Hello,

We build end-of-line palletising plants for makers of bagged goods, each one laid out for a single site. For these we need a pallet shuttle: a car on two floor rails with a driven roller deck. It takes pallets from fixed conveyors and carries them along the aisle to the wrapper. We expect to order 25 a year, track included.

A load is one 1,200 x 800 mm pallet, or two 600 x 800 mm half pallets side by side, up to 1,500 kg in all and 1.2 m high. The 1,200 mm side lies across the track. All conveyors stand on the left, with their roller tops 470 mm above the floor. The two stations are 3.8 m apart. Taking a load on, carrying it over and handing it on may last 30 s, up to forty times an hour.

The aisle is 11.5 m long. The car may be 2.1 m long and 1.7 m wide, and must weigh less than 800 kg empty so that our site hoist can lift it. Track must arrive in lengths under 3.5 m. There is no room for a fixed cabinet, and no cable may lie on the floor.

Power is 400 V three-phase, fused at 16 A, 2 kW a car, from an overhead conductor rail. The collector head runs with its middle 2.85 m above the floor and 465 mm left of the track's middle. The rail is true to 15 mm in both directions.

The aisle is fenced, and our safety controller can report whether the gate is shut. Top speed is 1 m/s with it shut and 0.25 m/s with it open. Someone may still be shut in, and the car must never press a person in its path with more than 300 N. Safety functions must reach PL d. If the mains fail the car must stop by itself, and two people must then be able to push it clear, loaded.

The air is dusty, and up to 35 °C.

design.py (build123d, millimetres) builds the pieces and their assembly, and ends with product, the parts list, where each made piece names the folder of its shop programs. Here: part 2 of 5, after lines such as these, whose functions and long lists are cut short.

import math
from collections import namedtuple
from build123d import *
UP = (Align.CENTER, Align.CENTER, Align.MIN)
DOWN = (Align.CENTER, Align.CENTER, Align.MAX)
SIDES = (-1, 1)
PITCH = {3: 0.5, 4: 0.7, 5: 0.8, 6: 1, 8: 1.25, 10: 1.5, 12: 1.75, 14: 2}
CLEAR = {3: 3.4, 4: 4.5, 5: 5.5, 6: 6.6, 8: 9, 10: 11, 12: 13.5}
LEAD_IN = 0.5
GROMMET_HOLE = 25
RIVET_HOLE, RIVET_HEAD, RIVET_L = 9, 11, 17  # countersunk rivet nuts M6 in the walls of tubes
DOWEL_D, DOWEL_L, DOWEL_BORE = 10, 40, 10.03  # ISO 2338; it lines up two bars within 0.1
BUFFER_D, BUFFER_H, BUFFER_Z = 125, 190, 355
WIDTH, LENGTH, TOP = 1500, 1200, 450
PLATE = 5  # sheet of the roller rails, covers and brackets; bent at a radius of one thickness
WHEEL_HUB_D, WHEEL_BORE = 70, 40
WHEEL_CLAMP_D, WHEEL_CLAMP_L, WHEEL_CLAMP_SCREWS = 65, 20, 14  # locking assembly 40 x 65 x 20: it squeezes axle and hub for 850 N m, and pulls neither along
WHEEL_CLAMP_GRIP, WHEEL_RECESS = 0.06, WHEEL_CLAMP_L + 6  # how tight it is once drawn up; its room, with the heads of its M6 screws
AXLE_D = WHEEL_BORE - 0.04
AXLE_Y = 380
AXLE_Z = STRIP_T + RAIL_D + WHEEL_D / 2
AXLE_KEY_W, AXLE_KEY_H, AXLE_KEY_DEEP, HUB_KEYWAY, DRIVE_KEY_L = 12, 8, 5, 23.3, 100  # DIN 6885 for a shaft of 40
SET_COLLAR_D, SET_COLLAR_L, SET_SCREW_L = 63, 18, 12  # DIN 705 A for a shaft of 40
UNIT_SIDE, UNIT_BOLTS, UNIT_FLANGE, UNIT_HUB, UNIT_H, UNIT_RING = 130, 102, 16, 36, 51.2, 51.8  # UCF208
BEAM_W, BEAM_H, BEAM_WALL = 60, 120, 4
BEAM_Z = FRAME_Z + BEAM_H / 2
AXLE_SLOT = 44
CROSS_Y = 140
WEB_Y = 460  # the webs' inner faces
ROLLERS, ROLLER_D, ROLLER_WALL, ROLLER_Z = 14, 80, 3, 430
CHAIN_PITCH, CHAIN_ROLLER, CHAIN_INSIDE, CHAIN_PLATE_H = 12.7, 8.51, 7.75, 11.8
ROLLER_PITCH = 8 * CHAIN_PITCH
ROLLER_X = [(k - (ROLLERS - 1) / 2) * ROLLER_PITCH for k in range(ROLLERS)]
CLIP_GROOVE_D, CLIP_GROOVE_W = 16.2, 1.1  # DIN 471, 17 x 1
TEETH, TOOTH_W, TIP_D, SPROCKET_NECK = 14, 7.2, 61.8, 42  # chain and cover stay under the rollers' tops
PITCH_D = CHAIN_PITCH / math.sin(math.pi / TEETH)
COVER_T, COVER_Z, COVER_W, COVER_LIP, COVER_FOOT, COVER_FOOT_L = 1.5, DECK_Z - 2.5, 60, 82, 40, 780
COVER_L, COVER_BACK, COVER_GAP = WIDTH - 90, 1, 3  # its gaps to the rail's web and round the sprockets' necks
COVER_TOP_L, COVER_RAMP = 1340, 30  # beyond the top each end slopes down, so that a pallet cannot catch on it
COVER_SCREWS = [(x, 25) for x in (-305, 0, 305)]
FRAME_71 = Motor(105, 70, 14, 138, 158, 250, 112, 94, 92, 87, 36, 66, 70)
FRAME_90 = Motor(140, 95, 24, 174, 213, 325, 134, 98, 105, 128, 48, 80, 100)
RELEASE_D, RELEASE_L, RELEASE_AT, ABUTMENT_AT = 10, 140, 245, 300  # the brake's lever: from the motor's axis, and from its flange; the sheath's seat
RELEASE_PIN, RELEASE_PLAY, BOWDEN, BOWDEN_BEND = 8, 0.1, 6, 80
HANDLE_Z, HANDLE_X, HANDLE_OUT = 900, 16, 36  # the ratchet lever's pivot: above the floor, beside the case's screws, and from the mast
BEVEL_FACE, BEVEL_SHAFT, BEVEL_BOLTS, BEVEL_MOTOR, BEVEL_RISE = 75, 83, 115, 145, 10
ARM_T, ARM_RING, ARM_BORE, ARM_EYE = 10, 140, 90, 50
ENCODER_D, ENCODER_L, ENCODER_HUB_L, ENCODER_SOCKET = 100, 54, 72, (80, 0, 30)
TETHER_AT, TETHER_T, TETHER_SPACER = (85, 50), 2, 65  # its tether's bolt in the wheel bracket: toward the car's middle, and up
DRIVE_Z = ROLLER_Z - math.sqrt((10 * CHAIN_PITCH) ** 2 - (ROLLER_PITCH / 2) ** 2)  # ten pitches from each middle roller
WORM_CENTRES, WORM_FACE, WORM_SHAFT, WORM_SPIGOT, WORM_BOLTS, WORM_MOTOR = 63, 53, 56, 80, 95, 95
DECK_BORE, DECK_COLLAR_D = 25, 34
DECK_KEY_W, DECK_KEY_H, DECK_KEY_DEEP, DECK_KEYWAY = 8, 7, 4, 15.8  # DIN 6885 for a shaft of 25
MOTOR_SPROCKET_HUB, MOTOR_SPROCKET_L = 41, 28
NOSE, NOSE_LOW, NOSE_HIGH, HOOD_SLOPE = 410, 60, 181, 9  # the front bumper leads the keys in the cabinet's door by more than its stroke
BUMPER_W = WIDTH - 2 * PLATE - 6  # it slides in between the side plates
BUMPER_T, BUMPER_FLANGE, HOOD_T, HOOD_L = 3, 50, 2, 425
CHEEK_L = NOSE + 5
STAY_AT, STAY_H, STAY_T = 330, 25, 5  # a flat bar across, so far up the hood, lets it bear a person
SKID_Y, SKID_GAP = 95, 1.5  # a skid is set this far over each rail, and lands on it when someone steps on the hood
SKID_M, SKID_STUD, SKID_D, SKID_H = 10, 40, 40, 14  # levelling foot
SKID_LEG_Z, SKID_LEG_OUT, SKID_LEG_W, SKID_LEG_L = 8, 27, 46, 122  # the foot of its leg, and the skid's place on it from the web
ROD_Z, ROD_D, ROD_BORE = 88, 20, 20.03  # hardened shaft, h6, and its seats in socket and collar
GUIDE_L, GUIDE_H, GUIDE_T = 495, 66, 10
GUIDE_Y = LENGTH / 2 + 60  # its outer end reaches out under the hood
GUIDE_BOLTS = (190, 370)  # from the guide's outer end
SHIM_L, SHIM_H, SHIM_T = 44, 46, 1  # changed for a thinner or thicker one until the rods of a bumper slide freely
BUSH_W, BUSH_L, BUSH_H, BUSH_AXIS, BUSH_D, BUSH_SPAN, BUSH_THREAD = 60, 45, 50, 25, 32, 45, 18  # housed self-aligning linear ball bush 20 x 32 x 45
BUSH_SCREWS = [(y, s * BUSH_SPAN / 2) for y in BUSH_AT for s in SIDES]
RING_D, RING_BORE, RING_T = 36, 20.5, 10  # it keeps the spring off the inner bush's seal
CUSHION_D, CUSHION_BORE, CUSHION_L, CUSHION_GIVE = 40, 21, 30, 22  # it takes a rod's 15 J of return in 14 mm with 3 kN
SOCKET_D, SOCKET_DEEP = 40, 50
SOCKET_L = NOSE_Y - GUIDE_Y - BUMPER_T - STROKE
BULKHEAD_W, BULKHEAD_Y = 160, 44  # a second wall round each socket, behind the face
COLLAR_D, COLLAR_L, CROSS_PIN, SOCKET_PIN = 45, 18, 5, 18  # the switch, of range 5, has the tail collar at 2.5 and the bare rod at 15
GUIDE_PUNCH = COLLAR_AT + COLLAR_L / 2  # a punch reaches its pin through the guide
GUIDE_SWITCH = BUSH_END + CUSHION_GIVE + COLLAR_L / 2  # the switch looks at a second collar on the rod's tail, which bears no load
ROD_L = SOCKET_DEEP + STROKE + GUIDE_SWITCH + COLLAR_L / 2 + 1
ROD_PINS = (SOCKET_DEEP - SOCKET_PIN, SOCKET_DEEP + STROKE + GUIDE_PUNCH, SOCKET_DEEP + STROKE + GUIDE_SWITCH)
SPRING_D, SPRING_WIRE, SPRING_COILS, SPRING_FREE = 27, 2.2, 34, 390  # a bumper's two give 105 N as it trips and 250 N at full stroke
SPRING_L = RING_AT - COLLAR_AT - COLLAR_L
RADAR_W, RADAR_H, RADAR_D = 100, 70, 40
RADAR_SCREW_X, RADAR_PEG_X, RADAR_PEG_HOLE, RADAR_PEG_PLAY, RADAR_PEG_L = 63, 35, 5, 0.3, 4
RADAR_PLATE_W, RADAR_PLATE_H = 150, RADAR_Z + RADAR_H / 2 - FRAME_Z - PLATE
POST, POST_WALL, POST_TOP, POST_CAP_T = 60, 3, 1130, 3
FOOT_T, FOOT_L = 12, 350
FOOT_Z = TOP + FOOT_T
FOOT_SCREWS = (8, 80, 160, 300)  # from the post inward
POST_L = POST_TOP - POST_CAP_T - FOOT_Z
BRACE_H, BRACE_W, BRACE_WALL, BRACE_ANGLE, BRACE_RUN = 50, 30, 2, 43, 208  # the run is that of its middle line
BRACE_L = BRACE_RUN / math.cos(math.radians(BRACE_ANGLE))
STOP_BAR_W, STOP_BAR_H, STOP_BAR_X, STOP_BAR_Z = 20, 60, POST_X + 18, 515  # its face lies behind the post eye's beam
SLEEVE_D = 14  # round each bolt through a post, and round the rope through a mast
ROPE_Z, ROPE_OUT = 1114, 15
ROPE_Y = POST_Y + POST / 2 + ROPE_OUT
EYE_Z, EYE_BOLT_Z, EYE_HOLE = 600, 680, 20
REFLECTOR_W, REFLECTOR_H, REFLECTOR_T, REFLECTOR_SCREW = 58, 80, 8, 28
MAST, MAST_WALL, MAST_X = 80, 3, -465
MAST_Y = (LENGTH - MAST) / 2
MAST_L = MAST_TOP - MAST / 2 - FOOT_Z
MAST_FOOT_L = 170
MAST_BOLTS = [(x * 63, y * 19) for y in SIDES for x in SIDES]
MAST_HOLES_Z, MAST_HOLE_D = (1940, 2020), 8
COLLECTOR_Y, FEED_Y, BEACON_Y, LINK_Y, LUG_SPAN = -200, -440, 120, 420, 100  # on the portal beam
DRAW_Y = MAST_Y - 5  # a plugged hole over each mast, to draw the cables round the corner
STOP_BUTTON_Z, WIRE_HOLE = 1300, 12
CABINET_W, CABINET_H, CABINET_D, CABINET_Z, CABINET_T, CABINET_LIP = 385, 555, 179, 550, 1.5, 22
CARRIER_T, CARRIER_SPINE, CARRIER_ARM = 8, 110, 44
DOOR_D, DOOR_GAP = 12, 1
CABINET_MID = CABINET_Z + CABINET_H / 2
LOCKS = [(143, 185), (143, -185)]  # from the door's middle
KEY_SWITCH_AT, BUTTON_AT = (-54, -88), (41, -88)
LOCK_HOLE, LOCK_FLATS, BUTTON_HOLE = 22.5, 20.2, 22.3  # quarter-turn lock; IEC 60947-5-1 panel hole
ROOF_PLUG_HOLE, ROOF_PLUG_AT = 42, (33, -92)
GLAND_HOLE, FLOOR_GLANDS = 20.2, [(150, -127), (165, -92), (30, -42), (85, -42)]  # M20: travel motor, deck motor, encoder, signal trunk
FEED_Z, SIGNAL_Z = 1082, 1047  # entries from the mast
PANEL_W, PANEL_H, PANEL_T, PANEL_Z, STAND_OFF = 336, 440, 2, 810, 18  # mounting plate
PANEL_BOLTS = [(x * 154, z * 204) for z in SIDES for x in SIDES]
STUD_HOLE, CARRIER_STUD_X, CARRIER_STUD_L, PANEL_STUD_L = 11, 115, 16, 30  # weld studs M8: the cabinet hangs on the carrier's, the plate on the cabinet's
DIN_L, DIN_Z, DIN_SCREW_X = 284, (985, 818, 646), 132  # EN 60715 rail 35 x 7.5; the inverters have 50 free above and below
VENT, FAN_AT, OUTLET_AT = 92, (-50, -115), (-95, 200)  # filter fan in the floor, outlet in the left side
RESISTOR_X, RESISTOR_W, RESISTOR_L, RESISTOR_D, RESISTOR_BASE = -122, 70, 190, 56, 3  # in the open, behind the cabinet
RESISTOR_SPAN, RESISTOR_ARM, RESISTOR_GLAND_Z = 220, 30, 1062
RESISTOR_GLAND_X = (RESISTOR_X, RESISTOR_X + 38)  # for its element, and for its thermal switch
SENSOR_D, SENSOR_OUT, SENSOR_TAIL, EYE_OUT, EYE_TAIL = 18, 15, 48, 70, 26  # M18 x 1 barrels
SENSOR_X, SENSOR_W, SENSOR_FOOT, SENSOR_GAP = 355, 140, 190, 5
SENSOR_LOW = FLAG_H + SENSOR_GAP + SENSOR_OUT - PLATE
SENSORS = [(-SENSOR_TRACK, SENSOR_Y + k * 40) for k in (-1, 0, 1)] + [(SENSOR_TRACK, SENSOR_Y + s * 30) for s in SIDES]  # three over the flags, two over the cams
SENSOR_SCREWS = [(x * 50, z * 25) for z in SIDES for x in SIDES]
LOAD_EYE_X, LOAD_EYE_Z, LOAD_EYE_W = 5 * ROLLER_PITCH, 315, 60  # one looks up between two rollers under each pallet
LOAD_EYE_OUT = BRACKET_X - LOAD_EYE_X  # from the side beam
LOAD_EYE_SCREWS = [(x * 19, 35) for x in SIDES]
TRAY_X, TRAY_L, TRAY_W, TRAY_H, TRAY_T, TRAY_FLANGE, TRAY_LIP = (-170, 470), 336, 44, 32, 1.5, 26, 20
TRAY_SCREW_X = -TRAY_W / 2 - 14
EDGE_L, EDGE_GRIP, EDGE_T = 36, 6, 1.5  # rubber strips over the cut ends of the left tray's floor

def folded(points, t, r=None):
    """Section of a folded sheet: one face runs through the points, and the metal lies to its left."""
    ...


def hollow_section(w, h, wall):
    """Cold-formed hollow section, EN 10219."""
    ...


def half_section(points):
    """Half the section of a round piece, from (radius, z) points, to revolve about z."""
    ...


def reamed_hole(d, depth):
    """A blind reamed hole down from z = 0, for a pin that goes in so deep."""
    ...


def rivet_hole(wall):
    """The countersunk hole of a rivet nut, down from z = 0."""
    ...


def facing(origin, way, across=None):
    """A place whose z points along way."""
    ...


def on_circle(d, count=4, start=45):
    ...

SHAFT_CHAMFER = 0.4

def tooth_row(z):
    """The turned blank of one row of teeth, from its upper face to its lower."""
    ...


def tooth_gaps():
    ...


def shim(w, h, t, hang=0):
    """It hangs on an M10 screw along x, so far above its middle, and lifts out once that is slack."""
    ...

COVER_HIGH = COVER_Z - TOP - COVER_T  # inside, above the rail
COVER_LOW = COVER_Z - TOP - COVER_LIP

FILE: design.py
COVER_INSIDE = (COVER_T - COVER_W, -COVER_T - COVER_BACK)  # lip and back, from the rail's web


def on_ramp(x, top):
    """The point at x of a ramp that leaves the cover's top at this height."""
    return x, top - (x - COVER_TOP_L / 2) * math.tan(math.radians(COVER_RAMP))


def make_chain_cover():
    """Its lip reaches down between the rollers and keeps fingers from the chains; its foot stops short of the posts."""
    (lip, back), t = COVER_INSIDE, COVER_T
    line = [(lip, COVER_LOW), (lip, COVER_HIGH), (back, COVER_HIGH), (back, 0), (COVER_FOOT, 0)]
    cheek = [(COVER_TOP_L / 2, COVER_LOW), (COVER_L / 2, COVER_LOW), on_ramp(COVER_L / 2, COVER_HIGH), on_ramp(COVER_TOP_L / 2 + 2 * t, COVER_HIGH)]
    with BuildPart() as cover:
        extrude(Plane.YZ * folded(line, t), COVER_TOP_L / 2, both=True)
        with BuildSketch(Plane.XZ.offset(-lip)):
            Polygon(*cheek, (COVER_TOP_L / 2, cheek[-1][1]), align=None)  # the lip runs on beside each ramp
            mirror(about=Plane.YZ)
        extrude(amount=t)
        with Locations([(s * (COVER_L + COVER_FOOT_L) / 4, COVER_FOOT / 2, 0) for s in SIDES]):
            Box((COVER_L - COVER_FOOT_L) / 2, 2 * COVER_FOOT, 7 * t, mode=Mode.SUBTRACT)
        with BuildSketch(Plane.XZ.offset(-lip)):
            with Locations([(x, ROLLER_Z - TOP) for x in ROLLER_X]):
                Circle(SPROCKET_NECK / 2 + COVER_GAP)
                Rectangle(SPROCKET_NECK + 2 * COVER_GAP, COVER_LIP, align=(Align.CENTER, Align.MAX))
        extrude(amount=t, mode=Mode.SUBTRACT)
        with Locations(COVER_SCREWS):
            Cylinder(CLEAR[5] / 2, t, align=UP, mode=Mode.SUBTRACT)
    return cover.part


COVER_END_W = COVER_W - COVER_T - COVER_BACK


def make_cover_end():
    """The ramp and the end wall, on +x."""
    wall = COVER_L / 2 - COVER_T
    with BuildPart() as end:
        extrude(Plane.XZ * folded([(COVER_TOP_L / 2, COVER_HIGH), on_ramp(wall, COVER_HIGH), (wall, COVER_LOW)], COVER_T), COVER_END_W / 2, both=True)
    return end.part


# ---------------------------------------------------------------- bumpers: y = 0 is the face, z = 0 its lower edge


def on_hood(along, below):
    """A point so far up the hood's slope, and so far under its top."""
    return tuple(Vector(0, NOSE_HIGH - NOSE_LOW) + Vector(along, -below).rotate(Axis.Z, HOOD_SLOPE))[:2]


def under_hood(y):
    return NOSE_HIGH - NOSE_LOW + y * math.tan(math.radians(HOOD_SLOPE)) - HOOD_T / math.cos(math.radians(HOOD_SLOPE))


def make_bumper_beam():
    with BuildPart() as beam:
        extrude(Plane.YZ * folded([on_hood(BUMPER_FLANGE, HOOD_T), (0, under_hood(0)), (0, 0), (BUMPER_FLANGE, 0)], BUMPER_T), BUMPER_W / 2, both=True)
    return beam.part


HOOD_START = 4


def make_bumper_hood():
    with BuildPart() as hood:
        with BuildSketch():
            Rectangle(BUMPER_W, HOOD_L - HOOD_START, align=(Align.CENTER, Align.MIN))
        extrude(amount=HOOD_T)
    return hood.part


def make_hood_stay():
    with BuildPart() as stay:
        Box(BUMPER_W, STAY_T, STAY_H)
    return stay.part


STAY_MIDDLE = on_hood(STAY_AT + STAY_T / 2, HOOD_T + STAY_H / 2)


def rib_brow():
    """A rib's edge from the hood, under the beam's upper flange, to the face."""
    t, snipe = BUMPER_T, 2 * BUMPER_T
    return [on_hood(BUMPER_FLANGE + 1, HOOD_T), on_hood(BUMPER_FLANGE + 1, HOOD_T + t), on_hood(t + snipe, HOOD_T + t), (t, under_hood(0) - t - snipe)]


def make_bumper_cheek():
    t, snipe = BUMPER_T, 2 * BUMPER_T
    with BuildPart() as cheek:
        with BuildSketch(Plane.YZ):
            Polygon((t + snipe, t), (CHEEK_L - BUMPER_FLANGE, t), (CHEEK_L, BUMPER_FLANGE), (CHEEK_L, under_hood(CHEEK_L)), *rib_brow(), (t, t + snipe), align=None)
            with Locations(STAY_MIDDLE):
                Rectangle(STAY_T + 0.2, STAY_H + 0.2, rotation=HOOD_SLOPE, mode=Mode.SUBTRACT)  # the hood's stay lies in this notch
        extrude(amount=t / 2, both=True)
    return cheek.part


def make_skid_leg():
    """A rib from the face to the hood's stay, with a folded foot for the skid, which stands on x = 0."""
    web, knee, heel = -SKID_LEG_OUT, SKID_LEG_Z + 6 * PLATE, BUMPER_T + SKID_LEG_L
    with BuildPart() as leg:
        extrude(Plane.XZ.offset(-BUMPER_T) * folded([(web, knee), (web, SKID_LEG_Z), (web + SKID_LEG_W, SKID_LEG_Z)], PLATE), SKID_LEG_L, dir=(0, 1, 0))
        with BuildSketch(Plane.YZ.offset(web)):
            Polygon((BUMPER_T, knee), (heel, knee), on_hood(STAY_AT, HOOD_T + STAY_H), on_hood(STAY_AT, HOOD_T), *rib_brow(), align=None)
        extrude(amount=PLATE)
        with Locations((0, SKID_Y, SKID_LEG_Z)):
            Cylinder(CLEAR[10] / 2, PLATE, align=UP, mode=Mode.SUBTRACT)
    return leg.part


SOCKET_Z = ROD_Z - NOSE_LOW


def under_flange(y):
    return under_hood(y) - BUMPER_T / math.cos(math.radians(HOOD_SLOPE))


def make_socket_plate():
    """It closes the beam round a socket, so that the rod's moment does not bend the face."""
    with BuildPart() as plate:
        with BuildSketch(Plane.XZ):
            with Locations((0, BUMPER_T)):
                Rectangle(BULKHEAD_W, under_flange(BULKHEAD_Y) - BUMPER_T, align=(Align.CENTER, Align.MIN))
            with Locations((0, SOCKET_Z)):
                Circle(SOCKET_D / 2 + 0.1, mode=Mode.SUBTRACT)
        extrude(amount=-BUMPER_T)
    return plate.part


def make_socket_rib():
    """It stands on a socket, between the face and the socket's plate."""
    t, snipe, low = BUMPER_T, 2 * BUMPER_T, SOCKET_Z + SOCKET_D / 2
    with BuildPart() as rib:
        with BuildSketch(Plane.YZ):
            Polygon((t, low), (BULKHEAD_Y, low), (BULKHEAD_Y, under_flange(BULKHEAD_Y)), (t + snipe, under_flange(t + snipe)), (t, under_flange(t) - snipe), align=None)
        extrude(amount=t / 2, both=True)
    return rib.part


def make_rod_socket():
    """Its mouth, z = 0, meets the outer bush at the end of the stroke."""
    with BuildPart() as socket:
        Cylinder(SOCKET_D / 2, SOCKET_L, align=DOWN)
        chamfer(socket.faces().sort_by(Axis.Z)[-1].edges(), LEAD_IN)
        add(reamed_hole(ROD_BORE, SOCKET_DEEP), mode=Mode.SUBTRACT)
        with Locations((0, 0, -SOCKET_PIN)):
            Cylinder(CROSS_PIN / 2, 2 * SOCKET_D, rotation=(0, 90, 0), mode=Mode.SUBTRACT)
    return socket.part


def make_guide_rod():
    with BuildPart() as rod:
        Cylinder(ROD_D / 2, ROD_L, align=UP)
        chamfer(rod.edges().filter_by(GeomType.CIRCLE), SHAFT_CHAMFER)
        with Locations([(0, 0, z) for z in ROD_PINS]):
            Cylinder(CROSS_PIN / 2, 2 * ROD_D, rotation=(0, 90, 0), mode=Mode.SUBTRACT)
    return rod.part


def make_rod_collar():
    with BuildPart() as collar:
        Cylinder(COLLAR_D / 2, COLLAR_L)
        Cylinder(ROD_BORE / 2, COLLAR_L, mode=Mode.SUBTRACT)
        chamfer(collar.edges().filter_by(GeomType.CIRCLE), LEAD_IN)
        Cylinder(CROSS_PIN / 2, 2 * COLLAR_D, rotation=(0, 90, 0), mode=Mode.SUBTRACT)
    return collar.part


def make_rod_guide():
    """It carries the two bushes of a rod, which runs along y, and is bolted to a wheel bracket. It is notched for the axle, either way up."""
    with BuildPart() as guide:
        with BuildSketch(Plane.YZ.offset(BUSH_AXIS)):
            RectangleRounded(GUIDE_L, GUIDE_H, 3, align=(Align.MIN, Align.CENTER))
            with Locations([(GUIDE_Y - AXLE_Y, s * (AXLE_Z - ROD_Z)) for s in SIDES]):
                Circle(AXLE_SLOT / 2, mode=Mode.SUBTRACT)
            with Locations([(y, 0) for y in GUIDE_BOLTS]):
                Circle(10 / 2, mode=Mode.SUBTRACT)  # M10
            with Locations(*BUSH_SCREWS, (GUIDE_PUNCH, 0)):
                Circle(CLEAR[8] / 2, mode=Mode.SUBTRACT)
            with Locations((GUIDE_SWITCH, 0)):
                Circle(SENSOR_D / 2, mode=Mode.SUBTRACT)  # M18 x 1
        extrude(amount=GUIDE_T)
    return guide.part


def make_guide_shim():
    return shim(SHIM_L, SHIM_H, SHIM_T)


def make_stop_ring():
    return make_ring(RING_D, RING_BORE, RING_T)


def make_return_cushion():
    return make_ring(CUSHION_D, CUSHION_BORE, CUSHION_L)


SKID_SOLE, SKID_RIM, SKID_AF, SKID_HEX = 3, 5, 17, 7


def make_skid_stud():
    """The top of its pad is z = 0."""
    with BuildPart() as stud:
        with Locations((0, 0, SKID_SOLE - SKID_H)):
            Cylinder(SKID_M / 2, SKID_STUD + SKID_H - SKID_SOLE, align=UP)
        chamfer(stud.edges().sort_by(Axis.Z)[-1], PITCH[SKID_M] * 0.6)
    return stud.part


def make_skid_pad():
    with BuildPart() as pad:
        with Locations((0, 0, -SKID_H)):
            Cylinder(SKID_D / 2, SKID_RIM, align=UP)
            fillet(pad.edges().sort_by(Axis.Z)[-1], SKID_RIM * 0.4)
            chamfer(pad.edges().sort_by(Axis.Z)[0], 0.6)
            with Locations((0, 0, SKID_RIM)):
                Cone(SKID_D * 0.36, SKID_AF * 0.58, 2, align=UP)
        with BuildSketch():
            RegularPolygon(SKID_AF / 2, 6, major_radius=False)
        extrude(amount=-SKID_HEX)
        with Locations((0, 0, SKID_SOLE - SKID_H)):
            Cylinder(SKID_M / 2, SKID_H, align=UP, mode=Mode.SUBTRACT)
    return pad.part


def make_guide_bush():
    """A sealed linear ball bush in its block; its ball tracks rock with the rod. The seat is z = 0, and the rod runs along y."""
    with BuildPart() as bush:
        with BuildSketch(Plane.XZ) as outline:
            Rectangle(BUSH_W, BUSH_H, align=(Align.CENTER, Align.MIN))
            chamfer(outline.vertices().group_by(Axis.Y)[-1], 10)
            with Locations((0, BUSH_AXIS)):
                Circle(ROD_D / 2 + 0.02, mode=Mode.SUBTRACT)
        extrude(amount=BUSH_L / 2, both=True)
        with Locations([facing((0, s * BUSH_L / 2, BUSH_AXIS), (0, s, 0)) for s in SIDES]):
            Cylinder(BUSH_D / 2, 1, align=DOWN, mode=Mode.SUBTRACT)  # the seals lie back in the bore
        with Locations([(s * BUSH_SPAN / 2, 0) for s in SIDES]):
            Cylinder(8 / 2, BUSH_THREAD, align=UP, mode=Mode.SUBTRACT)  # M8
    return bush.part


def make_bumper_spring():
    with BuildPart() as spring:
        Cylinder(SPRING_D / 2, SPRING_L, align=UP)
        Cylinder(SPRING_D / 2 - SPRING_WIRE, SPRING_L, align=UP, mode=Mode.SUBTRACT)
    return spring.part


# ---------------------------------------------------------------- posts and portal


def post(holes):
    """holes: height above the floor, and diameter, through both walls."""
    with BuildPart() as tube:
        extrude(hollow_section(POST, POST, POST_WALL), POST_L)
        for z, d in holes:
            with Locations((0, 0, z - FOOT_Z)):
                Cylinder(d / 2, POST, rotation=(90, 0, 0), mode=Mode.SUBTRACT)
    return tube.part


FRONT_POST_HOLES = [(ROPE_Z, SLEEVE_D), (EYE_BOLT_Z, SLEEVE_D), (EYE_Z, EYE_HOLE)]
REAR_POST_HOLES = [(ROPE_Z, SLEEVE_D)]
REFLECTOR_SCREW_Z = [EYE_Z + s * REFLECTOR_SCREW for s in SIDES]


def make_front_post():
    return post(FRONT_POST_HOLES)


def make_rear_post():
    with BuildPart() as tube:
        add(post(REAR_POST_HOLES))
        with Locations([facing((0, -POST / 2, z - FOOT_Z), (0, 1, 0)) for z in REFLECTOR_SCREW_Z]):
            Cylinder(3 / 2, POST_WALL, align=UP, mode=Mode.SUBTRACT)  # M3
    return tube.part


def sleeve(length):
    with BuildPart() as tube:
        Cylinder(SLEEVE_D / 2, length, align=DOWN)
        Cylinder(CLEAR[8] / 2, length, align=DOWN, mode=Mode.SUBTRACT)
    return tube.part


def make_post_sleeve():
    return sleeve(POST)


def make_mast_sleeve():
    """It keeps the pull rope from the cables in the mast."""
    return sleeve(MAST)


def make_post_cap():
    with BuildPart() as cap:
        with BuildSketch():
            RectangleRounded(POST - 2, POST - 2, 2 * POST_WALL - 1)
        extrude(amount=POST_CAP_T)
    return cap.part


BRACE_VENT_X = POST / 2 + BRACE_RUN


def make_post_foot():
    with BuildPart() as foot:
        with BuildSketch():
            with Locations(((POST - FOOT_L) / 2, 0)):
                RectangleRounded(FOOT_L, POST, 2 * POST_WALL)
            with Locations([(-x, 0) for x in FOOT_SCREWS]):
                Circle(10 / 2, mode=Mode.SUBTRACT)  # M10
            with Locations((-BRACE_VENT_X, 0)):
                Circle(FOOT_T / 2 + 1, mode=Mode.SUBTRACT)  # vents the brace
        extrude(amount=FOOT_T)
    return foot.part


def mitred(section, length, start, end):
    """A tube along z. Each end is cut so that it rises by that many degrees toward +x."""
    with BuildPart() as tube:
        extrude(Pos(0, 0, -100) * section, length + 200)
        split(bisect_by=Plane(Rot(0, -start, 0)), keep=Keep.TOP)
        split(bisect_by=Plane(Pos(0, 0, length) * Rot(0, -end, 0)), keep=Keep.BOTTOM)
    return tube.part


def make_post_brace():
    return mitred(hollow_section(BRACE_H, BRACE_W, BRACE_WALL), BRACE_L, 90 - BRACE_ANGLE, -BRACE_ANGLE)


def make_stop_bar():
    with BuildPart() as bar:
        extrude(Plane.XZ * hollow_section(STOP_BAR_W, STOP_BAR_H, POST_WALL), WEB_Y, both=True)
        with Locations((0, 0, -STOP_BAR_H / 2)):
            Cylinder(6 / 2, POST_WALL, align=UP, mode=Mode.SUBTRACT)  # vent
    return bar.part

FRONT_MAST_HOLES = [(FEED_Z, GROMMET_HOLE), (SIGNAL_Z, GROMMET_HOLE)] + [(z, MAST_HOLE_D) for z in MAST_HOLES_Z]
REAR_MAST_HOLES = [(STOP_BUTTON_Z, WIRE_HOLE), (HANDLE_Z, WIRE_HOLE)]
REAR_MAST_SCREWS = [z + s * LUG_SPAN / 2 for z, _ in REAR_MAST_HOLES for s in SIDES]
PORTAL_HOLES = [(y, GROMMET_HOLE) for y in (-DRAW_Y, FEED_Y, DRAW_Y)] + [(BEACON_Y, WIRE_HOLE), (LINK_Y, WIRE_HOLE)]
PORTAL_SCREWS = [y + s * LUG_SPAN / 2 for y in (COLLECTOR_Y, BEACON_Y, LINK_Y) for s in SIDES]


def mast(holes):
    """Its +x wall faces away from the deck, and has these holes: height above the floor, and diameter."""
    with BuildPart() as tube:
        add(mitred(hollow_section(MAST, MAST, MAST_WALL), MAST_L, 0, 45))
        with Locations((ROPE_Y - MAST_Y, 0, ROPE_Z - FOOT_Z)):
            Cylinder(SLEEVE_D / 2, MAST, rotation=(90, 0, 0), mode=Mode.SUBTRACT)  # for the pull rope's sleeve
        for z, d in holes:
            with Locations(facing((MAST / 2, 0, z - FOOT_Z), (1, 0, 0))):
                Cylinder(d / 2, MAST_WALL, align=DOWN, mode=Mode.SUBTRACT)
    return tube.part


def make_front_mast():
    return mast(FRONT_MAST_HOLES)


def make_rear_mast():
    with BuildPart() as tube:
        add(mast(REAR_MAST_HOLES))
        with Locations([facing((MAST / 2, 0, z - FOOT_Z), (1, 0, 0)) for z in REAR_MAST_SCREWS]):
            add(rivet_hole(MAST_WALL), mode=Mode.SUBTRACT)
    return tube.part


def make_portal_beam():
    """Its +x wall is the top"""
    with BuildPart() as tube:
        add(mitred(hollow_section(MAST, MAST, MAST_WALL), 2 * MAST_Y, -45, 45))
        for y, d in PORTAL_HOLES:
            with Locations(facing((MAST / 2, 0, MAST_Y + y), (1, 0, 0))):
                Cylinder(d / 2, MAST_WALL, align=DOWN, mode=Mode.SUBTRACT)
        with Locations([facing((MAST / 2, 0, MAST_Y + y), (1, 0, 0)) for y in PORTAL_SCREWS]):
            add(rivet_hole(MAST_WALL), mode=Mode.SUBTRACT)
    return tube.part


def make_mast_foot():
    with BuildPart() as foot:
        with BuildSketch():
            RectangleRounded(MAST_FOOT_L, MAST, 2 * MAST_WALL)
            with Locations(MAST_BOLTS):
                Circle(CLEAR[12] / 2, mode=Mode.SUBTRACT)
        extrude(amount=FOOT_T)
    return foot.part


def make_eye_bracket():
    drop = EYE_BOLT_Z - EYE_Z
    with BuildPart() as bracket:
        with BuildSketch():
            Circle(22)
            with Locations((0, -drop)):
                Circle(17)
            Rectangle(22, drop, align=(Align.CENTER, Align.MAX))
            with Locations((-22, -26)):
                RectangleRounded(62, 36, 10)  # the tab to turn it by
            Circle(CLEAR[8] / 2, mode=Mode.SUBTRACT)
            with Locations((-34, -26)):
                SlotOverall(22, 10, mode=Mode.SUBTRACT)
            with Locations((0, -drop)):
                Circle(SENSOR_D / 2, mode=Mode.SUBTRACT)  # M18 x 1
        extrude(amount=PLATE)
    return bracket.part


def make_sensor_bracket():
    """It hangs from the front cross beam, whose middle is z = 0."""
    low = SENSOR_LOW - BEAM_Z
    with BuildPart() as bracket:
        extrude(Plane.YZ * folded([(-SENSOR_FOOT, low), (0, low), (0, BEAM_H / 2 - 15)], PLATE), SENSOR_W / 2, both=True)
        with Locations([(x, -y, low) for x, y in SENSORS]):
            Cylinder(SENSOR_D / 2, PLATE, align=UP, mode=Mode.SUBTRACT)  # M18 x 1
        with BuildSketch(Plane.XZ):
            with Locations(SENSOR_SCREWS):
                SlotCenterToCenter(8, CLEAR[6], rotation=90)  # to set the gap over flags and cams
        extrude(amount=PLATE, mode=Mode.SUBTRACT)
    return bracket.part


def make_load_eye_bracket():
    with BuildPart() as bracket:
        extrude(Plane.YZ * folded([(0, 52), (0, 0), (LOAD_EYE_OUT + 20, 0)], PLATE), LOAD_EYE_W / 2, both=True)
        with Locations((0, LOAD_EYE_OUT)):
            Cylinder(SENSOR_D / 2, PLATE, align=UP, mode=Mode.SUBTRACT)  # M18 x 1
        with BuildSketch(Plane.XZ):
            with Locations(LOAD_EYE_SCREWS):
                Circle(CLEAR[6] / 2)
        extrude(amount=-PLATE, mode=Mode.SUBTRACT)
    return bracket.part


def make_radar_plate():
    """A fillet of 4 along its outer foot and round its ends welds it on a roller rail's lower flange, in a jig that holds it parallel to the web"""
    with BuildPart() as plate:
        with BuildSketch(Plane.XZ) as outline:
            with Locations((0, RADAR_H / 2)):
                Rectangle(RADAR_PLATE_W, RADAR_PLATE_H, align=(Align.CENTER, Align.MAX))
            fillet(outline.vertices().group_by(Axis.Y)[-1], PLATE)
            with GridLocations(2 * RADAR_SCREW_X, 0, 2, 1):
                Circle(6 / 2, mode=Mode.SUBTRACT)  # M6
            with GridLocations(2 * RADAR_PEG_X, 0, 2, 1):
                Circle(RADAR_PEG_HOLE / 2, mode=Mode.SUBTRACT)
        extrude(amount=-PLATE)
    return plate.part


def make_cable_tray():
    x, t = TRAY_W / 2, TRAY_T
    with BuildPart() as tray:
        extrude(Plane.XZ * folded([(-x - TRAY_FLANGE, -t), (-x, -t), (-x, -TRAY_H), (x, -TRAY_H), (x, TRAY_LIP - TRAY_H)], t), TRAY_L / 2, both=True)
        with Locations([(TRAY_SCREW_X, s * CROSS_Y) for s in SIDES]):
            Cylinder(CLEAR[6] / 2, t, align=DOWN, mode=Mode.SUBTRACT)
    return tray.part


def make_edge_strip():
    """The tray's cut end is y = 0, and the underside of its floor z = 0."""
    with BuildPart() as strip:
        with Locations((0, EDGE_T, TRAY_T / 2)):
            Box(EDGE_L, EDGE_GRIP + EDGE_T, TRAY_T + 2 * EDGE_T, align=(Align.CENTER, Align.MAX, Align.CENTER))
        with Locations((0, 0, TRAY_T / 2)):
            Box(EDGE_L, EDGE_GRIP, TRAY_T, align=(Align.CENTER, Align.MAX, Align.CENTER), mode=Mode.SUBTRACT)
    return strip.part


# ---------------------------------------------------------------- cabinet: y = 0 is its back, z = 0 its middle

PANEL_STUDS = [(x, PANEL_Z + z - CABINET_MID) for x, z in PANEL_BOLTS]
CARRIER_STUDS = [(math.copysign(CARRIER_STUD_X, x), z) for x, z in PANEL_STUDS]
FEED_AT, SIGNAL_AT = (0, FEED_Z - CABINET_MID), (0, SIGNAL_Z - CABINET_MID)
RESISTOR_SCREWS = [(RESISTOR_X, PANEL_Z + s * RESISTOR_SPAN / 2 - CABINET_MID) for s in SIDES]


def make_cabinet_carrier():
    """Its arms carry the cabinet's studs, and run on behind those of the mounting plate."""
    (x, low), (_, high) = PANEL_STUDS[1], PANEL_STUDS[3]
    with BuildPart() as carrier:
        with BuildSketch(Plane.XZ) as outline:
            with Locations((0, low)):
                Rectangle(CARRIER_SPINE, CABINET_H / 2 - low, align=(Align.CENTER, Align.MIN))
            with Locations((0, low), (0, high)):
                Rectangle(2 * x + CARRIER_ARM, CARRIER_ARM)
            with Locations([(0, z) for _, z in RESISTOR_SCREWS]):
                Rectangle(RESISTOR_W / 2 - RESISTOR_X, RESISTOR_ARM, align=(Align.MAX, Align.CENTER))
            fillet(outline.vertices(), 8)
            with Locations(RESISTOR_SCREWS):
                Circle(6 / 2, mode=Mode.SUBTRACT)  # M6
            with Locations((0, (FEED_AT[1] + SIGNAL_AT[1]) / 2)):
                SlotCenterToCenter(FEED_Z - SIGNAL_Z, 34, rotation=90, mode=Mode.SUBTRACT)  # the cables cross from the mast
        extrude(amount=-CARRIER_T)
    return carrier.part


def make_cabinet_shell():
    x, lip = CABINET_W / 2, CABINET_W / 2 - CABINET_LIP
    with BuildPart() as shell:
        extrude(folded([(lip, -CABINET_D), (x, -CABINET_D), (x, 0), (-x, 0), (-x, -CABINET_D), (-lip, -CABINET_D)], CABINET_T), CABINET_H / 2, both=True)
        with BuildSketch(Plane.XZ):
            with Locations(CARRIER_STUDS):
                Circle(STUD_HOLE / 2)
            with Locations(FEED_AT, SIGNAL_AT, *[(x, RESISTOR_GLAND_Z - CABINET_MID) for x in RESISTOR_GLAND_X]):
                Circle(GLAND_HOLE / 2)
        extrude(amount=CABINET_T, mode=Mode.SUBTRACT)
        with Locations((-x, *OUTLET_AT)):
            Box(2 * CABINET_T, VENT, VENT, mode=Mode.SUBTRACT)
    return shell.part


def cabinet_end():
    """Roof or floor: it is welded into the shell, outside up, and its lip closes the door's frame."""
    t = CABINET_T
    with BuildPart() as end:
        extrude(Plane.YZ * folded([(-2 * t, 0), (-CABINET_D, 0), (-CABINET_D, -CABINET_LIP)], t), CABINET_W / 2 - CABINET_LIP, both=True)
        with BuildSketch():
            with Locations((0, -CABINET_D / 2)):
                RectangleRounded(CABINET_W - 2 * t, CABINET_D - 2 * t, t)
            with Locations((0, -CABINET_D)):
                Rectangle(CABINET_W - 2 * CABINET_LIP + 2 * t, 4 * t, mode=Mode.SUBTRACT)
        extrude(amount=-t)
        with Locations([(s * (CABINET_W / 2 - CABINET_LIP + t / 2), -CABINET_D) for s in SIDES]):
            Box(t, 7 * t, t, align=DOWN, mode=Mode.SUBTRACT)  # bend reliefs
    return end.part


def make_cabinet_roof():
    with BuildPart() as roof:
        add(cabinet_end())
        with Locations(ROOF_PLUG_AT):
            Cylinder(ROOF_PLUG_HOLE / 2, CABINET_T, align=DOWN, mode=Mode.SUBTRACT)
    return roof.part


def make_cabinet_floor():
    with BuildPart() as floor:
        add(cabinet_end())
        with Locations([(-x, y) for x, y in FLOOR_GLANDS]):
            Cylinder(GLAND_HOLE / 2, CABINET_T, align=DOWN, mode=Mode.SUBTRACT)
        with Locations((-FAN_AT[0], FAN_AT[1])):
            Box(VENT, VENT, CABINET_T, align=DOWN, mode=Mode.SUBTRACT)
    return floor.part


def make_cabinet_door():
    """Its face is z = 0, and its rim is folded down."""
    t, x, y = CABINET_T, CABINET_W / 2, CABINET_H / 2
    with BuildPart() as door:
        extrude(Plane.XZ * folded([(x, -DOOR_D), (x, 0), (-x, 0), (-x, -DOOR_D)], t), y - 2 * t, both=True)
        extrude(Plane.YZ * folded([(y, -DOOR_D), (y, 0), (-y, 0), (-y, -DOOR_D)], t), x - 2 * t, both=True)
        with BuildSketch():
            with Locations(LOCKS):
                Circle(LOCK_HOLE / 2)
            with Locations((LOCKS[0][0], 0)):
                Rectangle(LOCK_FLATS, CABINET_H, mode=Mode.INTERSECT)
            with Locations(KEY_SWITCH_AT, BUTTON_AT):
                Circle(BUTTON_HOLE / 2)
                Rectangle(3.2, 13, align=(Align.CENTER, Align.MIN))  # notch against turning
        extrude(amount=-t, mode=Mode.SUBTRACT)
    return door.part


DIN_SCREWS = [(s * DIN_SCREW_X, z - PANEL_Z) for z in DIN_Z for s in SIDES]


def make_mounting_plate():
    with BuildPart() as plate:
        with BuildSketch():
            RectangleRounded(PANEL_W, PANEL_H, 5)
            with Locations(PANEL_BOLTS):
                Circle(STUD_HOLE / 2, mode=Mode.SUBTRACT)
            with Locations(DIN_SCREWS):
                Circle(CLEAR[4] / 2, mode=Mode.SUBTRACT)
        extrude(amount=-PANEL_T)
    return plate.part


# ---------------------------------------------------------------- standard parts

HEXAGON = {4: (7, 2.8, 3.2), 6: (10, 4, 5.2), 8: (13, 5.3, 6.8), 10: (16, 6.4, 8.4), 12: (18, 7.5, 10.8), 14: (21, 8.8, 12.8)}  # flats, head, nut
SOCKET_HEAD = {6: (10, 5), 8: (13, 6), 10: (16, 8)}  # head, key
BUTTON_HEAD = {5: (9.5, 2.75, 3), 10: (17.5, 5.5, 6)}  # head, its height, key
PAN_HEAD = {3: (5.6, 2.4), 4: (8, 3.1)}


def hexagon(flats):
    with BuildSketch() as outline:
        RegularPolygon(flats / 2, 6, major_radius=False)
    return outline.sketch


def make_hex_bolt(d, length):
    """ISO 4017"""
    with BuildPart() as bolt:
        extrude(hexagon(HEXAGON[d][0]), HEXAGON[d][1])
        Cylinder(d / 2, length, align=DOWN)
    return bolt.part


def make_cap_screw(d, length):
    """ISO 4762"""
    head, key = SOCKET_HEAD[d]
    with BuildPart() as screw:
        Cylinder(head / 2, d, align=UP)
        Cylinder(d / 2, length, align=DOWN)
        extrude(Pos(0, 0, d) * hexagon(key), -0.55 * d, mode=Mode.SUBTRACT)
    return screw.part


def make_button_screw(d, length):
    """ISO 7380"""
    head, high, key = BUTTON_HEAD[d]
    with BuildPart() as screw:
        revolve(half_section([(0, -length), (d / 2, -length), (d / 2, 0), (head / 2, 0), (head / 2, 0.2 * high), (0.4 * head, 0.65 * high), (0.6 * key, high), (0, high)]), Axis.Z)
        extrude(Pos(0, 0, high) * hexagon(key), -0.6 * high, mode=Mode.SUBTRACT)
    return screw.part


def make_pan_screw(d, length):
    """ISO 7045"""
    head, high = PAN_HEAD[d]
    with BuildPart() as screw:
        revolve(half_section([(0, -length), (d / 2, -length), (d / 2, 0), (head / 2, 0), (head / 2, 0.45 * high), (0.3 * head, high), (0, high)]), Axis.Z)
        with Locations((0, 0, high)), PolarLocations(0, 2, angular_range=180):
            Box(1.1 * d, d / 4, d / 2, align=DOWN, mode=Mode.SUBTRACT)
    return screw.part


def make_nut(d, insert=0):
    """ISO 4032, or with a nylon insert of that height ISO 7040"""
    flats, _, high = HEXAGON[d]
    with BuildPart() as nut:
        extrude(hexagon(flats), high)
        Cylinder(0.45 * flats, high + insert, align=UP)
        Cylinder(d / 2, high + insert, align=UP, mode=Mode.SUBTRACT)
    return nut.part


FLANGE_NUT_H, STUD_NECK = 8, 2


def make_flange_nut():
    """DIN 6923, M8; the teeth under its flange are left out"""
    with BuildPart() as nut:
        extrude(hexagon(HEXAGON[8][0]), FLANGE_NUT_H)
        revolve(half_section([(0, 0), (17.9 / 2, 0), (17.9 / 2, 1.2), (6, 2.4), (0, 2.4)]), Axis.Z)
        Cylinder(8 / 2, FLANGE_NUT_H, align=UP, mode=Mode.SUBTRACT)
        Cone(8 / 2 + LEAD_IN, 8 / 2, LEAD_IN, align=UP, mode=Mode.SUBTRACT)
    return nut.part


def make_weld_stud(length):
    """ISO 13918 PT, M8"""
    with BuildPart() as stud:
        Cylinder(9 / 2, 1, align=UP)
        Cylinder(7.2 / 2, STUD_NECK, align=UP)
        with Locations((0, 0, STUD_NECK)):
            Cylinder(8 / 2, length - STUD_NECK, align=UP)
        chamfer(stud.faces().sort_by(Axis.Z)[-1].edges(), 0.75)
    return stud.part


def make_rail_dowel():
    with BuildPart() as dowel:
        Cylinder(DOWEL_D / 2, DOWEL_L, align=UP)
        chamfer(dowel.edges().filter_by(GeomType.CIRCLE), 1)
    return dowel.part


RIVET_THREAD = 8


def make_rivet_nut(wall):
    """M6, countersunk; drawn as set, with its bulge behind the wall."""
    r, head = RIVET_HOLE / 2, RIVET_HEAD / 2
    outside = [(head, 0), (r, r - head), (r, -wall), (r + 0.8, -wall), (r + 0.8, -wall - 1.6), (r, -wall - 1.6), (r, -RIVET_L)]
    with BuildPart() as nut:
        revolve(half_section([*outside, (6 / 2, -RIVET_L), (6 / 2, RIVET_THREAD - RIVET_L), (r - 0.8, RIVET_THREAD - RIVET_L), (r - 0.8, 0)]), Axis.Z)
    return nut.part


def make_key(w, h, length):
    """DIN 6885 A"""
    with BuildPart() as key:
        with BuildSketch():
            SlotOverall(length, w)
        extrude(amount=h)
    return key.part


def make_ring(outside, bore, length):
    with BuildPart() as ring:
        Cylinder(outside / 2, length, align=UP)
        Cylinder(bore / 2, length, align=UP, mode=Mode.SUBTRACT)
    return ring.part


LOCK_WASHER = {8: (12.7, 2)}  # outside, thickness


def make_lock_washer(d):
    """DIN 7980, pressed flat."""
    outside, t = LOCK_WASHER[d]
    with BuildPart() as washer:
        add(make_ring(outside, d + 0.2, t))
        with Locations(((outside + d) / 4, 0, t / 2)):
            Box(d / 2, 0.8, 2 * t, rotation=(20, 0, 0), mode=Mode.SUBTRACT)
    return washer.part


def make_circlip():
    """DIN 471, 17 x 1"""
    inner, lug, gap = CLIP_GROOVE_D / 2, 3.8, 3.3
    with BuildPart() as clip:
        with BuildSketch():
            with Locations((0, 0.5)):
                Circle(inner + 1.8)
            with Locations((0, -inner)):
                Rectangle(3 * gap, 2 * lug)
            Circle(inner + lug, mode=Mode.INTERSECT)
            Circle(inner, mode=Mode.SUBTRACT)
            Rectangle(gap, 2 * inner, align=(Align.CENTER, Align.MAX), mode=Mode.SUBTRACT)
            with Locations((-gap, -inner - 1.4), (gap, -inner - 1.4)):
                Circle(0.85, mode=Mode.SUBTRACT)
        extrude(amount=1)
    return clip.part


SPRING_PIN_L, SPRING_PIN_WALL, SPRING_PIN_SLOT = 40, 1, 0.6


def make_spring_pin():
    """ISO 8752, drawn as driven in, down from z = 0. Its slot is turned into the line of the load."""
    with BuildPart() as pin:
        Cylinder(CROSS_PIN / 2, SPRING_PIN_L, align=DOWN)
        chamfer(pin.edges().filter_by(GeomType.CIRCLE), 1, SPRING_PIN_WALL / 2)
        Cylinder(CROSS_PIN / 2 - SPRING_PIN_WALL, SPRING_PIN_L, align=DOWN, mode=Mode.SUBTRACT)
        Box(SPRING_PIN_SLOT, CROSS_PIN, SPRING_PIN_L, align=(Align.CENTER, Align.MAX, Align.MAX), mode=Mode.SUBTRACT)
    return pin.part


def make_anchor(grip):
    """Floor anchor M10, with its washer and nut; what goes into the concrete is left out of its shape and mass"""
    with BuildPart() as anchor:
        Cylinder(10, 2, align=UP)
        extrude(Pos(0, 0, 2) * hexagon(HEXAGON[10][0]), HEXAGON[10][2])
        with Locations((0, 0, -grip)):
            Cylinder(10 / 2, grip + 18, align=UP)
    return anchor.part


BUFFER_PLATE, BUFFER_STUD = 4, 30


def make_buffer_stud():
    with BuildPart() as stud:
        Cylinder(BUFFER_D / 2, BUFFER_PLATE, align=UP)
        Cylinder(12 / 2, BUFFER_STUD, align=DOWN)
    return stud.part


def make_buffer_rubber():
    with BuildPart() as rubber:
        with Locations((0, 0, BUFFER_PLATE)):
            Cylinder(BUFFER_D / 2, BUFFER_H - BUFFER_PLATE, align=UP)
        fillet(rubber.faces().sort_by(Axis.Z)[-1].edges(), 8)
    return rubber.part


def make_bearing_unit_housing():
    """UCF208, with the insert's outer ring."""
    with BuildPart() as housing:
        with BuildSketch():
            RectangleRounded(UNIT_SIDE, UNIT_SIDE, (UNIT_SIDE - UNIT_BOLTS) / 2)
            with GridLocations(UNIT_BOLTS, UNIT_BOLTS, 2, 2):
                Circle(8, mode=Mode.SUBTRACT)
        extrude(amount=UNIT_FLANGE)
        with Locations((0, 0, UNIT_FLANGE)):
            Cone(49.5, 46, UNIT_HUB - UNIT_FLANGE, align=UP)
        with Locations(facing((0, 0, UNIT_FLANGE + 11), (1, 0, 0))):
            Cylinder(3.5, 58, align=UP)  # grease nipple
        revolve(half_section([(0, 0), (54, 0), (54, 10.5), (UNIT_RING / 2 + 0.05, 10.5), (UNIT_RING / 2 + 0.05, 31.5), (39, 31.5), (39, UNIT_HUB), (0, UNIT_HUB)]), Axis.Z, mode=Mode.SUBTRACT)
    return housing.part


GRUB_L = 6
GRUBS = [Rot(0, 0, turn) * facing((AXLE_D / 2 + GRUB_L, 0, UNIT_H - 8), (1, 0, 0)) for turn in (-60, 60)]
SET_SCREW = facing((AXLE_D / 2 + SET_SCREW_L, 0, SET_COLLAR_L / 2), (1, 0, 0))


def make_grub_screw(d, length):
    """ISO 4026"""
    with BuildPart() as screw:
        Cylinder(d / 2, length, align=DOWN)
        chamfer(screw.faces().sort_by(Axis.Z)[0].edges(), 0.15 * d)
        extrude(hexagon(d / 2), -0.4 * d, mode=Mode.SUBTRACT)
    return screw.part


def make_set_collar():
    """DIN 705 A; one on each side locates the reducer on its axle."""
    with BuildPart() as collar:
        add(make_ring(SET_COLLAR_D, WHEEL_BORE, SET_COLLAR_L))
        chamfer(collar.edges().filter_by(GeomType.CIRCLE), LEAD_IN)
        with Locations(SET_SCREW):
            Cylinder(10 / 2, 2 * SET_SCREW_L + 2, mode=Mode.SUBTRACT)
    return collar.part


def make_wheel_clamp():
    """Its screws draw two cones between a slit inner and a slit outer ring. It is drawn tightened, as one solid"""
    head, key = SOCKET_HEAD[6]
    with BuildPart() as clamp:
        add(make_ring(WHEEL_CLAMP_D + WHEEL_CLAMP_GRIP, AXLE_D - WHEEL_CLAMP_GRIP, WHEEL_CLAMP_L))
        with BuildSketch():
            with Locations((0, AXLE_D / 2), (0, -WHEEL_CLAMP_D / 2)):
                Rectangle(1.5, 6)  # the slits
        extrude(amount=WHEEL_CLAMP_L, mode=Mode.SUBTRACT)
        with BuildSketch(Plane.XY.offset(WHEEL_CLAMP_L)):
            with PolarLocations((WHEEL_CLAMP_D + WHEEL_BORE) / 4, WHEEL_CLAMP_SCREWS):
                Circle(head / 2)
                RegularPolygon(key / 2, 6, major_radius=False, mode=Mode.SUBTRACT)
        extrude(amount=WHEEL_RECESS - WHEEL_CLAMP_L)
    return clamp.part


def make_bearing_unit_ring():
    with BuildPart() as ring:
        with Locations((0, 0, 2)):
            add(make_ring(UNIT_RING, WHEEL_BORE, UNIT_H - 2))
        with Locations(GRUBS):
            Cylinder(8 / 2, 2 * GRUB_L + 2, mode=Mode.SUBTRACT)
    return ring.part


def chain(centres):
    """A closed 08B-1 chain, clockwise round sprockets at these centres; its links are one solid, without pin ends and clip"""
    centres = [Vector(c) for c in centres]
    spans = [b - a for a, b in zip(centres, centres[1:] + centres[:1])]
    pins, due = [], 0
    for centre, span, following in zip(centres, spans, spans[1:] + spans[:1]):
        out = span.normalized().rotate(Axis.Z, 90) * PITCH_D / 2
        straight, wrap = span.length / CHAIN_PITCH, span.get_angle(following) / 360 * TEETH
        while due < straight + wrap - 1e-6:
            pins.append(centre + out + span * due / straight if due < straight else centre + span + out.rotate(Axis.Z, (straight - due) * 360 / TEETH))
            due += 1
        due -= straight + wrap
    links = [Location((p + q) / 2, (0, 0, math.degrees(math.atan2(q.Y - p.Y, q.X - p.X)))) for p, q in zip(pins, pins[1:] + pins[:1])]
    with BuildPart() as loop:
        for places, z in ((links[::2], CHAIN_INSIDE / 2), (links[1::2], CHAIN_INSIDE / 2 + 1.7)):
            with BuildSketch(Plane.XY.offset(z), Plane.XY.offset(-z - 1.7)):
                with Locations(places):
                    SlotCenterToCenter(CHAIN_PITCH, CHAIN_PLATE_H - 0.2 * (places[0] is links[1]))
            extrude(amount=1.7)
        with Locations(pins):
            Cylinder(CHAIN_ROLLER / 2, CHAIN_INSIDE)
    return loop.part


def make_roller_chain():
    return chain([(0, 0), (ROLLER_PITCH, 0)])


def make_drive_chain():
    return chain([(0, 0), (ROLLER_PITCH, 0), (ROLLER_PITCH / 2, DRIVE_Z - ROLLER_Z)])


def make_motor_sprocket():
    """Its outer face is z = 0, its keyway on +x."""
    hub, half = MOTOR_SPROCKET_HUB / 2, TOOTH_W / 2
    with BuildPart() as sprocket:
        revolve(half_section([(DECK_BORE / 2, 0), *tooth_row(-half), (hub, -TOOTH_W), (hub, -MOTOR_SPROCKET_L), (DECK_BORE / 2, -MOTOR_SPROCKET_L)]), Axis.Z)
        extrude(tooth_gaps(), TOOTH_W, dir=(0, 0, -1), mode=Mode.SUBTRACT)
        Box(DECK_KEYWAY, DECK_KEY_W, MOTOR_SPROCKET_L, align=(Align.MIN, Align.CENTER, Align.MAX), mode=Mode.SUBTRACT)
    return sprocket.part


# ---------------------------------------------------------------- gear motors: a motor's flange is z = 0, its terminal box on +y

GLAND_L = 18


def motor_gland(m):
    return Vector(0, m.box_out - 22, m.box / 2 - m.box_z + GLAND_L)


def make_motor_housing(m):
    neck, shield = 0.27 * m.d, 0.12 * m.d
    with BuildPart() as housing:
        Cylinder(m.flange / 2, neck, align=DOWN)
        Cylinder(m.spigot / 2, 2.5, align=UP)
        with Locations((0, 0, -neck), (0, 0, shield - m.body)):
            Cylinder(0.48 * m.d, shield, align=DOWN)
        with BuildSketch(Plane.XY.offset(-neck - shield)):
            Circle(0.44 * m.d)
            with PolarLocations(0.45 * m.d, 24):
                Rectangle(0.1 * m.d, 3)  # fins
        extrude(amount=neck + 2 * shield - m.body)
        with BuildSketch(Plane((0, m.box_out, -m.box_z), x_dir=(1, 0, 0), z_dir=(0, -1, 0))):
            RectangleRounded(m.box, m.box, 8)
        extrude(amount=m.box_out - 0.3 * m.d)
        with Locations(motor_gland(m)):
            Cylinder(11, GLAND_L, align=DOWN)
        with Locations((0, 0, -0.6 * m.body)):
            Cylinder(m.core_d / 2 + 0.3, m.core_l + 10, mode=Mode.SUBTRACT)  # the stator's bore
        Cylinder(m.shaft / 2 + 0.1, 2 * m.length, mode=Mode.SUBTRACT)
    return housing.part


def make_motor_brake(m):
    with BuildPart() as brake:
        with Locations((0, 0, -m.body)):
            Cylinder(m.brake_d / 2, m.brake_l, align=DOWN)
        with Locations((0, 0, -m.body - 0.3 * m.brake_l)):
            add(make_ring(m.brake_d, m.brake_d - 12, 6), mode=Mode.SUBTRACT)  # the disc runs here
        Cylinder(m.shaft / 2 + 0.1, 2 * m.length, mode=Mode.SUBTRACT)
    return brake.part


def make_motor_cowl(m):
    with BuildPart() as cowl:
        with Locations((0, 0, -m.length)):
            Cylinder(m.d / 2, m.length - m.body + 0.1 * m.d, align=UP)
        fillet(cowl.faces().sort_by(Axis.Z)[0].edges(), 8)
        with Locations((0, 0, 3 - m.length)):
            Cylinder(0.48 * m.d, m.length, align=UP, mode=Mode.SUBTRACT)
        with BuildSketch(Plane.XY.offset(-m.length)):
            with PolarLocations(0.32 * m.d, 16):
                Rectangle(0.2 * m.d, 6)  # air inlets
            Circle(m.shaft / 2 + 0.5)
        extrude(amount=3, mode=Mode.SUBTRACT)
    return cowl.part


YOKE_PIVOTS = [facing((s * (FRAME_90.brake_d / 2 - RELEASE_PIN), 0, -RELEASE_AT), (s, 0, 0)) for s in SIDES]


def make_travel_brake():
    with BuildPart() as brake:
        add(make_motor_brake(FRAME_90))
        with Locations(YOKE_PIVOTS), Locations((0, 0, -RELEASE_PLAY)):
            Cylinder((RELEASE_PIN + RELEASE_PLAY) / 2, 2 * RELEASE_PIN, align=UP, mode=Mode.SUBTRACT)
    return brake.part


def make_brake_lever():
    """A yoke on the brake, which lifts the armature against the brake's springs; they bring it back."""
    r = FRAME_90.brake_d / 2 + RELEASE_PIN
    with BuildPart() as lever:
        with BuildSketch(Plane.XY.offset(-RELEASE_AT)):
            Circle(r)
            Circle(r - 5, mode=Mode.SUBTRACT)
            with Locations((0, RELEASE_PIN)):
                Rectangle(2 * r, r, align=(Align.CENTER, Align.MIN), mode=Mode.SUBTRACT)
        extrude(amount=7, both=True)
        with Locations(YOKE_PIVOTS):
            Cylinder(RELEASE_PIN / 2, 2 * RELEASE_PIN - 1, align=UP)
        with Locations(facing((0, 2 - r, -RELEASE_AT), (0, -1, 0))):
            Cylinder(RELEASE_D / 2, RELEASE_L + RELEASE_D - r, align=UP)
    return lever.part


def make_travel_cowl():
    with BuildPart() as cowl:
        add(make_motor_cowl(FRAME_90))
        with BuildSketch(Plane.XZ):
            with Locations((0, -RELEASE_AT)):
                SlotOverall(4 * RELEASE_D, RELEASE_D + 2, rotation=90)  # for the hand release
        extrude(amount=FRAME_90.d, mode=Mode.SUBTRACT)
        with Locations((0, 2 - FRAME_90.d / 2, -ABUTMENT_AT)):
            Box(30, RELEASE_L + 14 - FRAME_90.d / 2, 5, align=(Align.CENTER, Align.MAX, Align.MAX))  # abutment of the Bowden cable
        with Locations((0, -RELEASE_L, -ABUTMENT_AT)):
            Cylinder(BOWDEN, 25, align=DOWN)  # its adjuster
            Cylinder(BOWDEN / 2 + RELEASE_PLAY, 25, align=DOWN, mode=Mode.SUBTRACT)
    return cowl.part


def motor_rotor(m, gear_d, gear_from, gear_to):
    """Shaft, cage and fan, with the reducer's first gear."""
    with BuildPart() as rotor:
        with Locations((0, 0, gear_from)):
            Cylinder(m.shaft / 2, gear_from + m.length - 1, align=DOWN)
            Cylinder(gear_d / 2, gear_to - gear_from, align=UP)
        with Locations((0, 0, -0.6 * m.body)):
            Cylinder(m.core_d / 2, m.core_l)
        with Locations((0, 0, 22 - m.length)):
            Cylinder(m.shaft, 24)
            with PolarLocations(0.24 * m.d, 7):
                Box(0.36 * m.d, 3, 24)
    return rotor.part


BEVEL_PINION_D, WORM_D = 38, 30


def make_travel_rotor():
    return motor_rotor(FRAME_90, BEVEL_PINION_D, BEVEL_MOTOR - 60, BEVEL_MOTOR - 32)


def make_deck_rotor():
    return motor_rotor(FRAME_71, WORM_D, WORM_MOTOR - 30, WORM_MOTOR + 30)


def make_encoder():
    """It rides on its hub, and a spring-steel tether at z = 0 keeps it from turning."""
    with BuildPart() as encoder:
        Cylinder(ENCODER_D / 2, ENCODER_L, align=UP)
        chamfer(encoder.faces().sort_by(Axis.Z)[-1].edges(), 3)
        with BuildSketch():
            SlotCenterPoint(Vector(TETHER_AT) / 2, TETHER_AT, 26)
            with Locations(TETHER_AT):
                Circle(CLEAR[8] / 2, mode=Mode.SUBTRACT)
        extrude(amount=TETHER_T)
        with Locations(facing(ENCODER_SOCKET, (1, 0, 0))):
            Cylinder(13, 35, align=DOWN)  # keyed M23 plug, with the screen on its shell
        Cylinder(UNIT_RING / 2 + 0.05, ENCODER_L, align=UP, mode=Mode.SUBTRACT)
    return encoder.part


ENCODER_GRUBS = [Pos(0, 0, ENCODER_HUB_L - UNIT_H) * grub for grub in GRUBS]


def make_encoder_hub():
    with BuildPart() as hub:
        add(make_ring(UNIT_RING, WHEEL_BORE, ENCODER_HUB_L))
        chamfer(hub.edges().filter_by(GeomType.CIRCLE), LEAD_IN)
        with Locations(ENCODER_GRUBS):
            Cylinder(8 / 2, 2 * GRUB_L + 2, mode=Mode.SUBTRACT)
    return hub.part


REDUCER_THREAD = 16


def make_travel_reducer():
    """The hollow shaft lies along x, the motor on +y."""
    with BuildPart() as case:
        with BuildSketch(Plane.YZ):
            with Locations((25, 4)):
                RectangleRounded(210, 164, 24)
        extrude(amount=BEVEL_FACE - 8, both=True)
        Cylinder(ARM_RING / 2, 2 * BEVEL_FACE, rotation=(0, 90, 0))
        with Locations(facing((0, BEVEL_MOTOR, BEVEL_RISE), (0, 1, 0))):
            Cylinder(FRAME_90.flange / 2, 20, align=DOWN)
            Cylinder(FRAME_90.spigot / 2, 3, align=DOWN, mode=Mode.SUBTRACT)
            Cylinder(BEVEL_PINION_D / 2 + 2, BEVEL_MOTOR, align=DOWN, mode=Mode.SUBTRACT)
        Cylinder(63, 96, rotation=(0, 90, 0), mode=Mode.SUBTRACT)  # oil bath
        Cylinder(27.6, 2 * BEVEL_FACE, rotation=(0, 90, 0), mode=Mode.SUBTRACT)
        with Locations([facing((BEVEL_FACE, y, z), (1, 0, 0)) for y, z in on_circle(BEVEL_BOLTS)]):
            Cylinder(10 / 2, REDUCER_THREAD + 3, align=DOWN, mode=Mode.SUBTRACT)
    return case.part


def output_shaft(d, half, bore, key, keyway, wheel_d, wheel_from, wheel_to):
    """A reducer's hollow shaft along z, with its wheel; the keyway is on +x."""
    with BuildPart() as shaft:
        Cylinder(d / 2, 2 * half)
        with Locations((0, 0, wheel_from)):
            Cylinder(wheel_d / 2, wheel_to - wheel_from, align=UP)
        Cylinder(bore / 2, 2 * half, mode=Mode.SUBTRACT)
        Box(keyway, key, 2 * half, align=(Align.MIN, Align.CENTER, Align.CENTER), mode=Mode.SUBTRACT)
    return shaft.part

def make_travel_output():
    return output_shaft(55, BEVEL_SHAFT, WHEEL_BORE, AXLE_KEY_W, HUB_KEYWAY, 122, BEVEL_PINION_D / 2 + 0.5, 47.5)


def make_deck_output():
    return output_shaft(40, WORM_SHAFT, DECK_BORE, DECK_KEY_W, DECK_KEYWAY, 2 * WORM_CENTRES - WORM_D - 1, -14, 14)


def make_deck_reducer():
    """Worm reducer of size 63: the hollow shaft lies along y, the worm below it, the motor on +x."""
    with BuildPart() as case:
        with BuildSketch(Plane.XZ):
            with Locations((0, -15)):
                RectangleRounded(144, 174, 10)
        extrude(amount=WORM_FACE - 6, both=True)
        with BuildSketch(Plane.XZ.offset(WORM_FACE - 6), Plane.XZ.offset(14 - WORM_FACE)):
            with Locations((0, -15)), GridLocations(68, 83, 2, 2):
                RectangleRounded(60, 75, 6)  # pockets between the ribs
        extrude(amount=-8, mode=Mode.SUBTRACT)
        Cylinder(57, 2 * WORM_FACE, rotation=(90, 0, 0))
        Cylinder(WORM_SPIGOT / 2, 2 * WORM_SHAFT - 1, rotation=(90, 0, 0))
        with Locations(facing((WORM_MOTOR, 0, -WORM_CENTRES), (1, 0, 0))):
            Cylinder(FRAME_71.flange / 2, 10, align=DOWN)
            Cylinder(34, 30, align=DOWN)
            Cylinder(FRAME_71.spigot / 2, 3, align=DOWN, mode=Mode.SUBTRACT)
            Cylinder(WORM_D / 2 + 1, WORM_MOTOR + 32, align=DOWN, mode=Mode.SUBTRACT)
        Cylinder(50, 28.4, rotation=(90, 0, 0), mode=Mode.SUBTRACT)  # oil bath
        Cylinder(20.1, 2 * WORM_SHAFT, rotation=(90, 0, 0), mode=Mode.SUBTRACT)
        with Locations([facing((x, WORM_FACE, z), (0, 1, 0)) for x, z in on_circle(WORM_BOLTS)]):
            Cylinder(8 / 2, REDUCER_THREAD + 3, align=DOWN, mode=Mode.SUBTRACT)
    return case.part


# ---------------------------------------------------------------- electrics and fittings: z = 0 is the face that each is fixed to


def make_barrel_sensor(out, tail):
    """M18 x 1 barrel with its lock nut and M12 plug; it looks along -z."""
    with BuildPart() as sensor:
        extrude(hexagon(24), 4)
        with Locations((0, 0, -out)):
            Cylinder(SENSOR_D / 2, out + tail / 2, align=UP)
        Cylinder(7, tail, align=UP)
    return sensor.part


def make_reflector():
    with BuildPart() as reflector:
        with BuildSketch():
            Circle(REFLECTOR_H / 2)
            Rectangle(REFLECTOR_W, 2 * REFLECTOR_H, mode=Mode.INTERSECT)
            with Locations((0, -REFLECTOR_SCREW), (0, REFLECTOR_SCREW)):
                Circle(CLEAR[3] / 2, mode=Mode.SUBTRACT)
        extrude(amount=REFLECTOR_T)
    return reflector.part
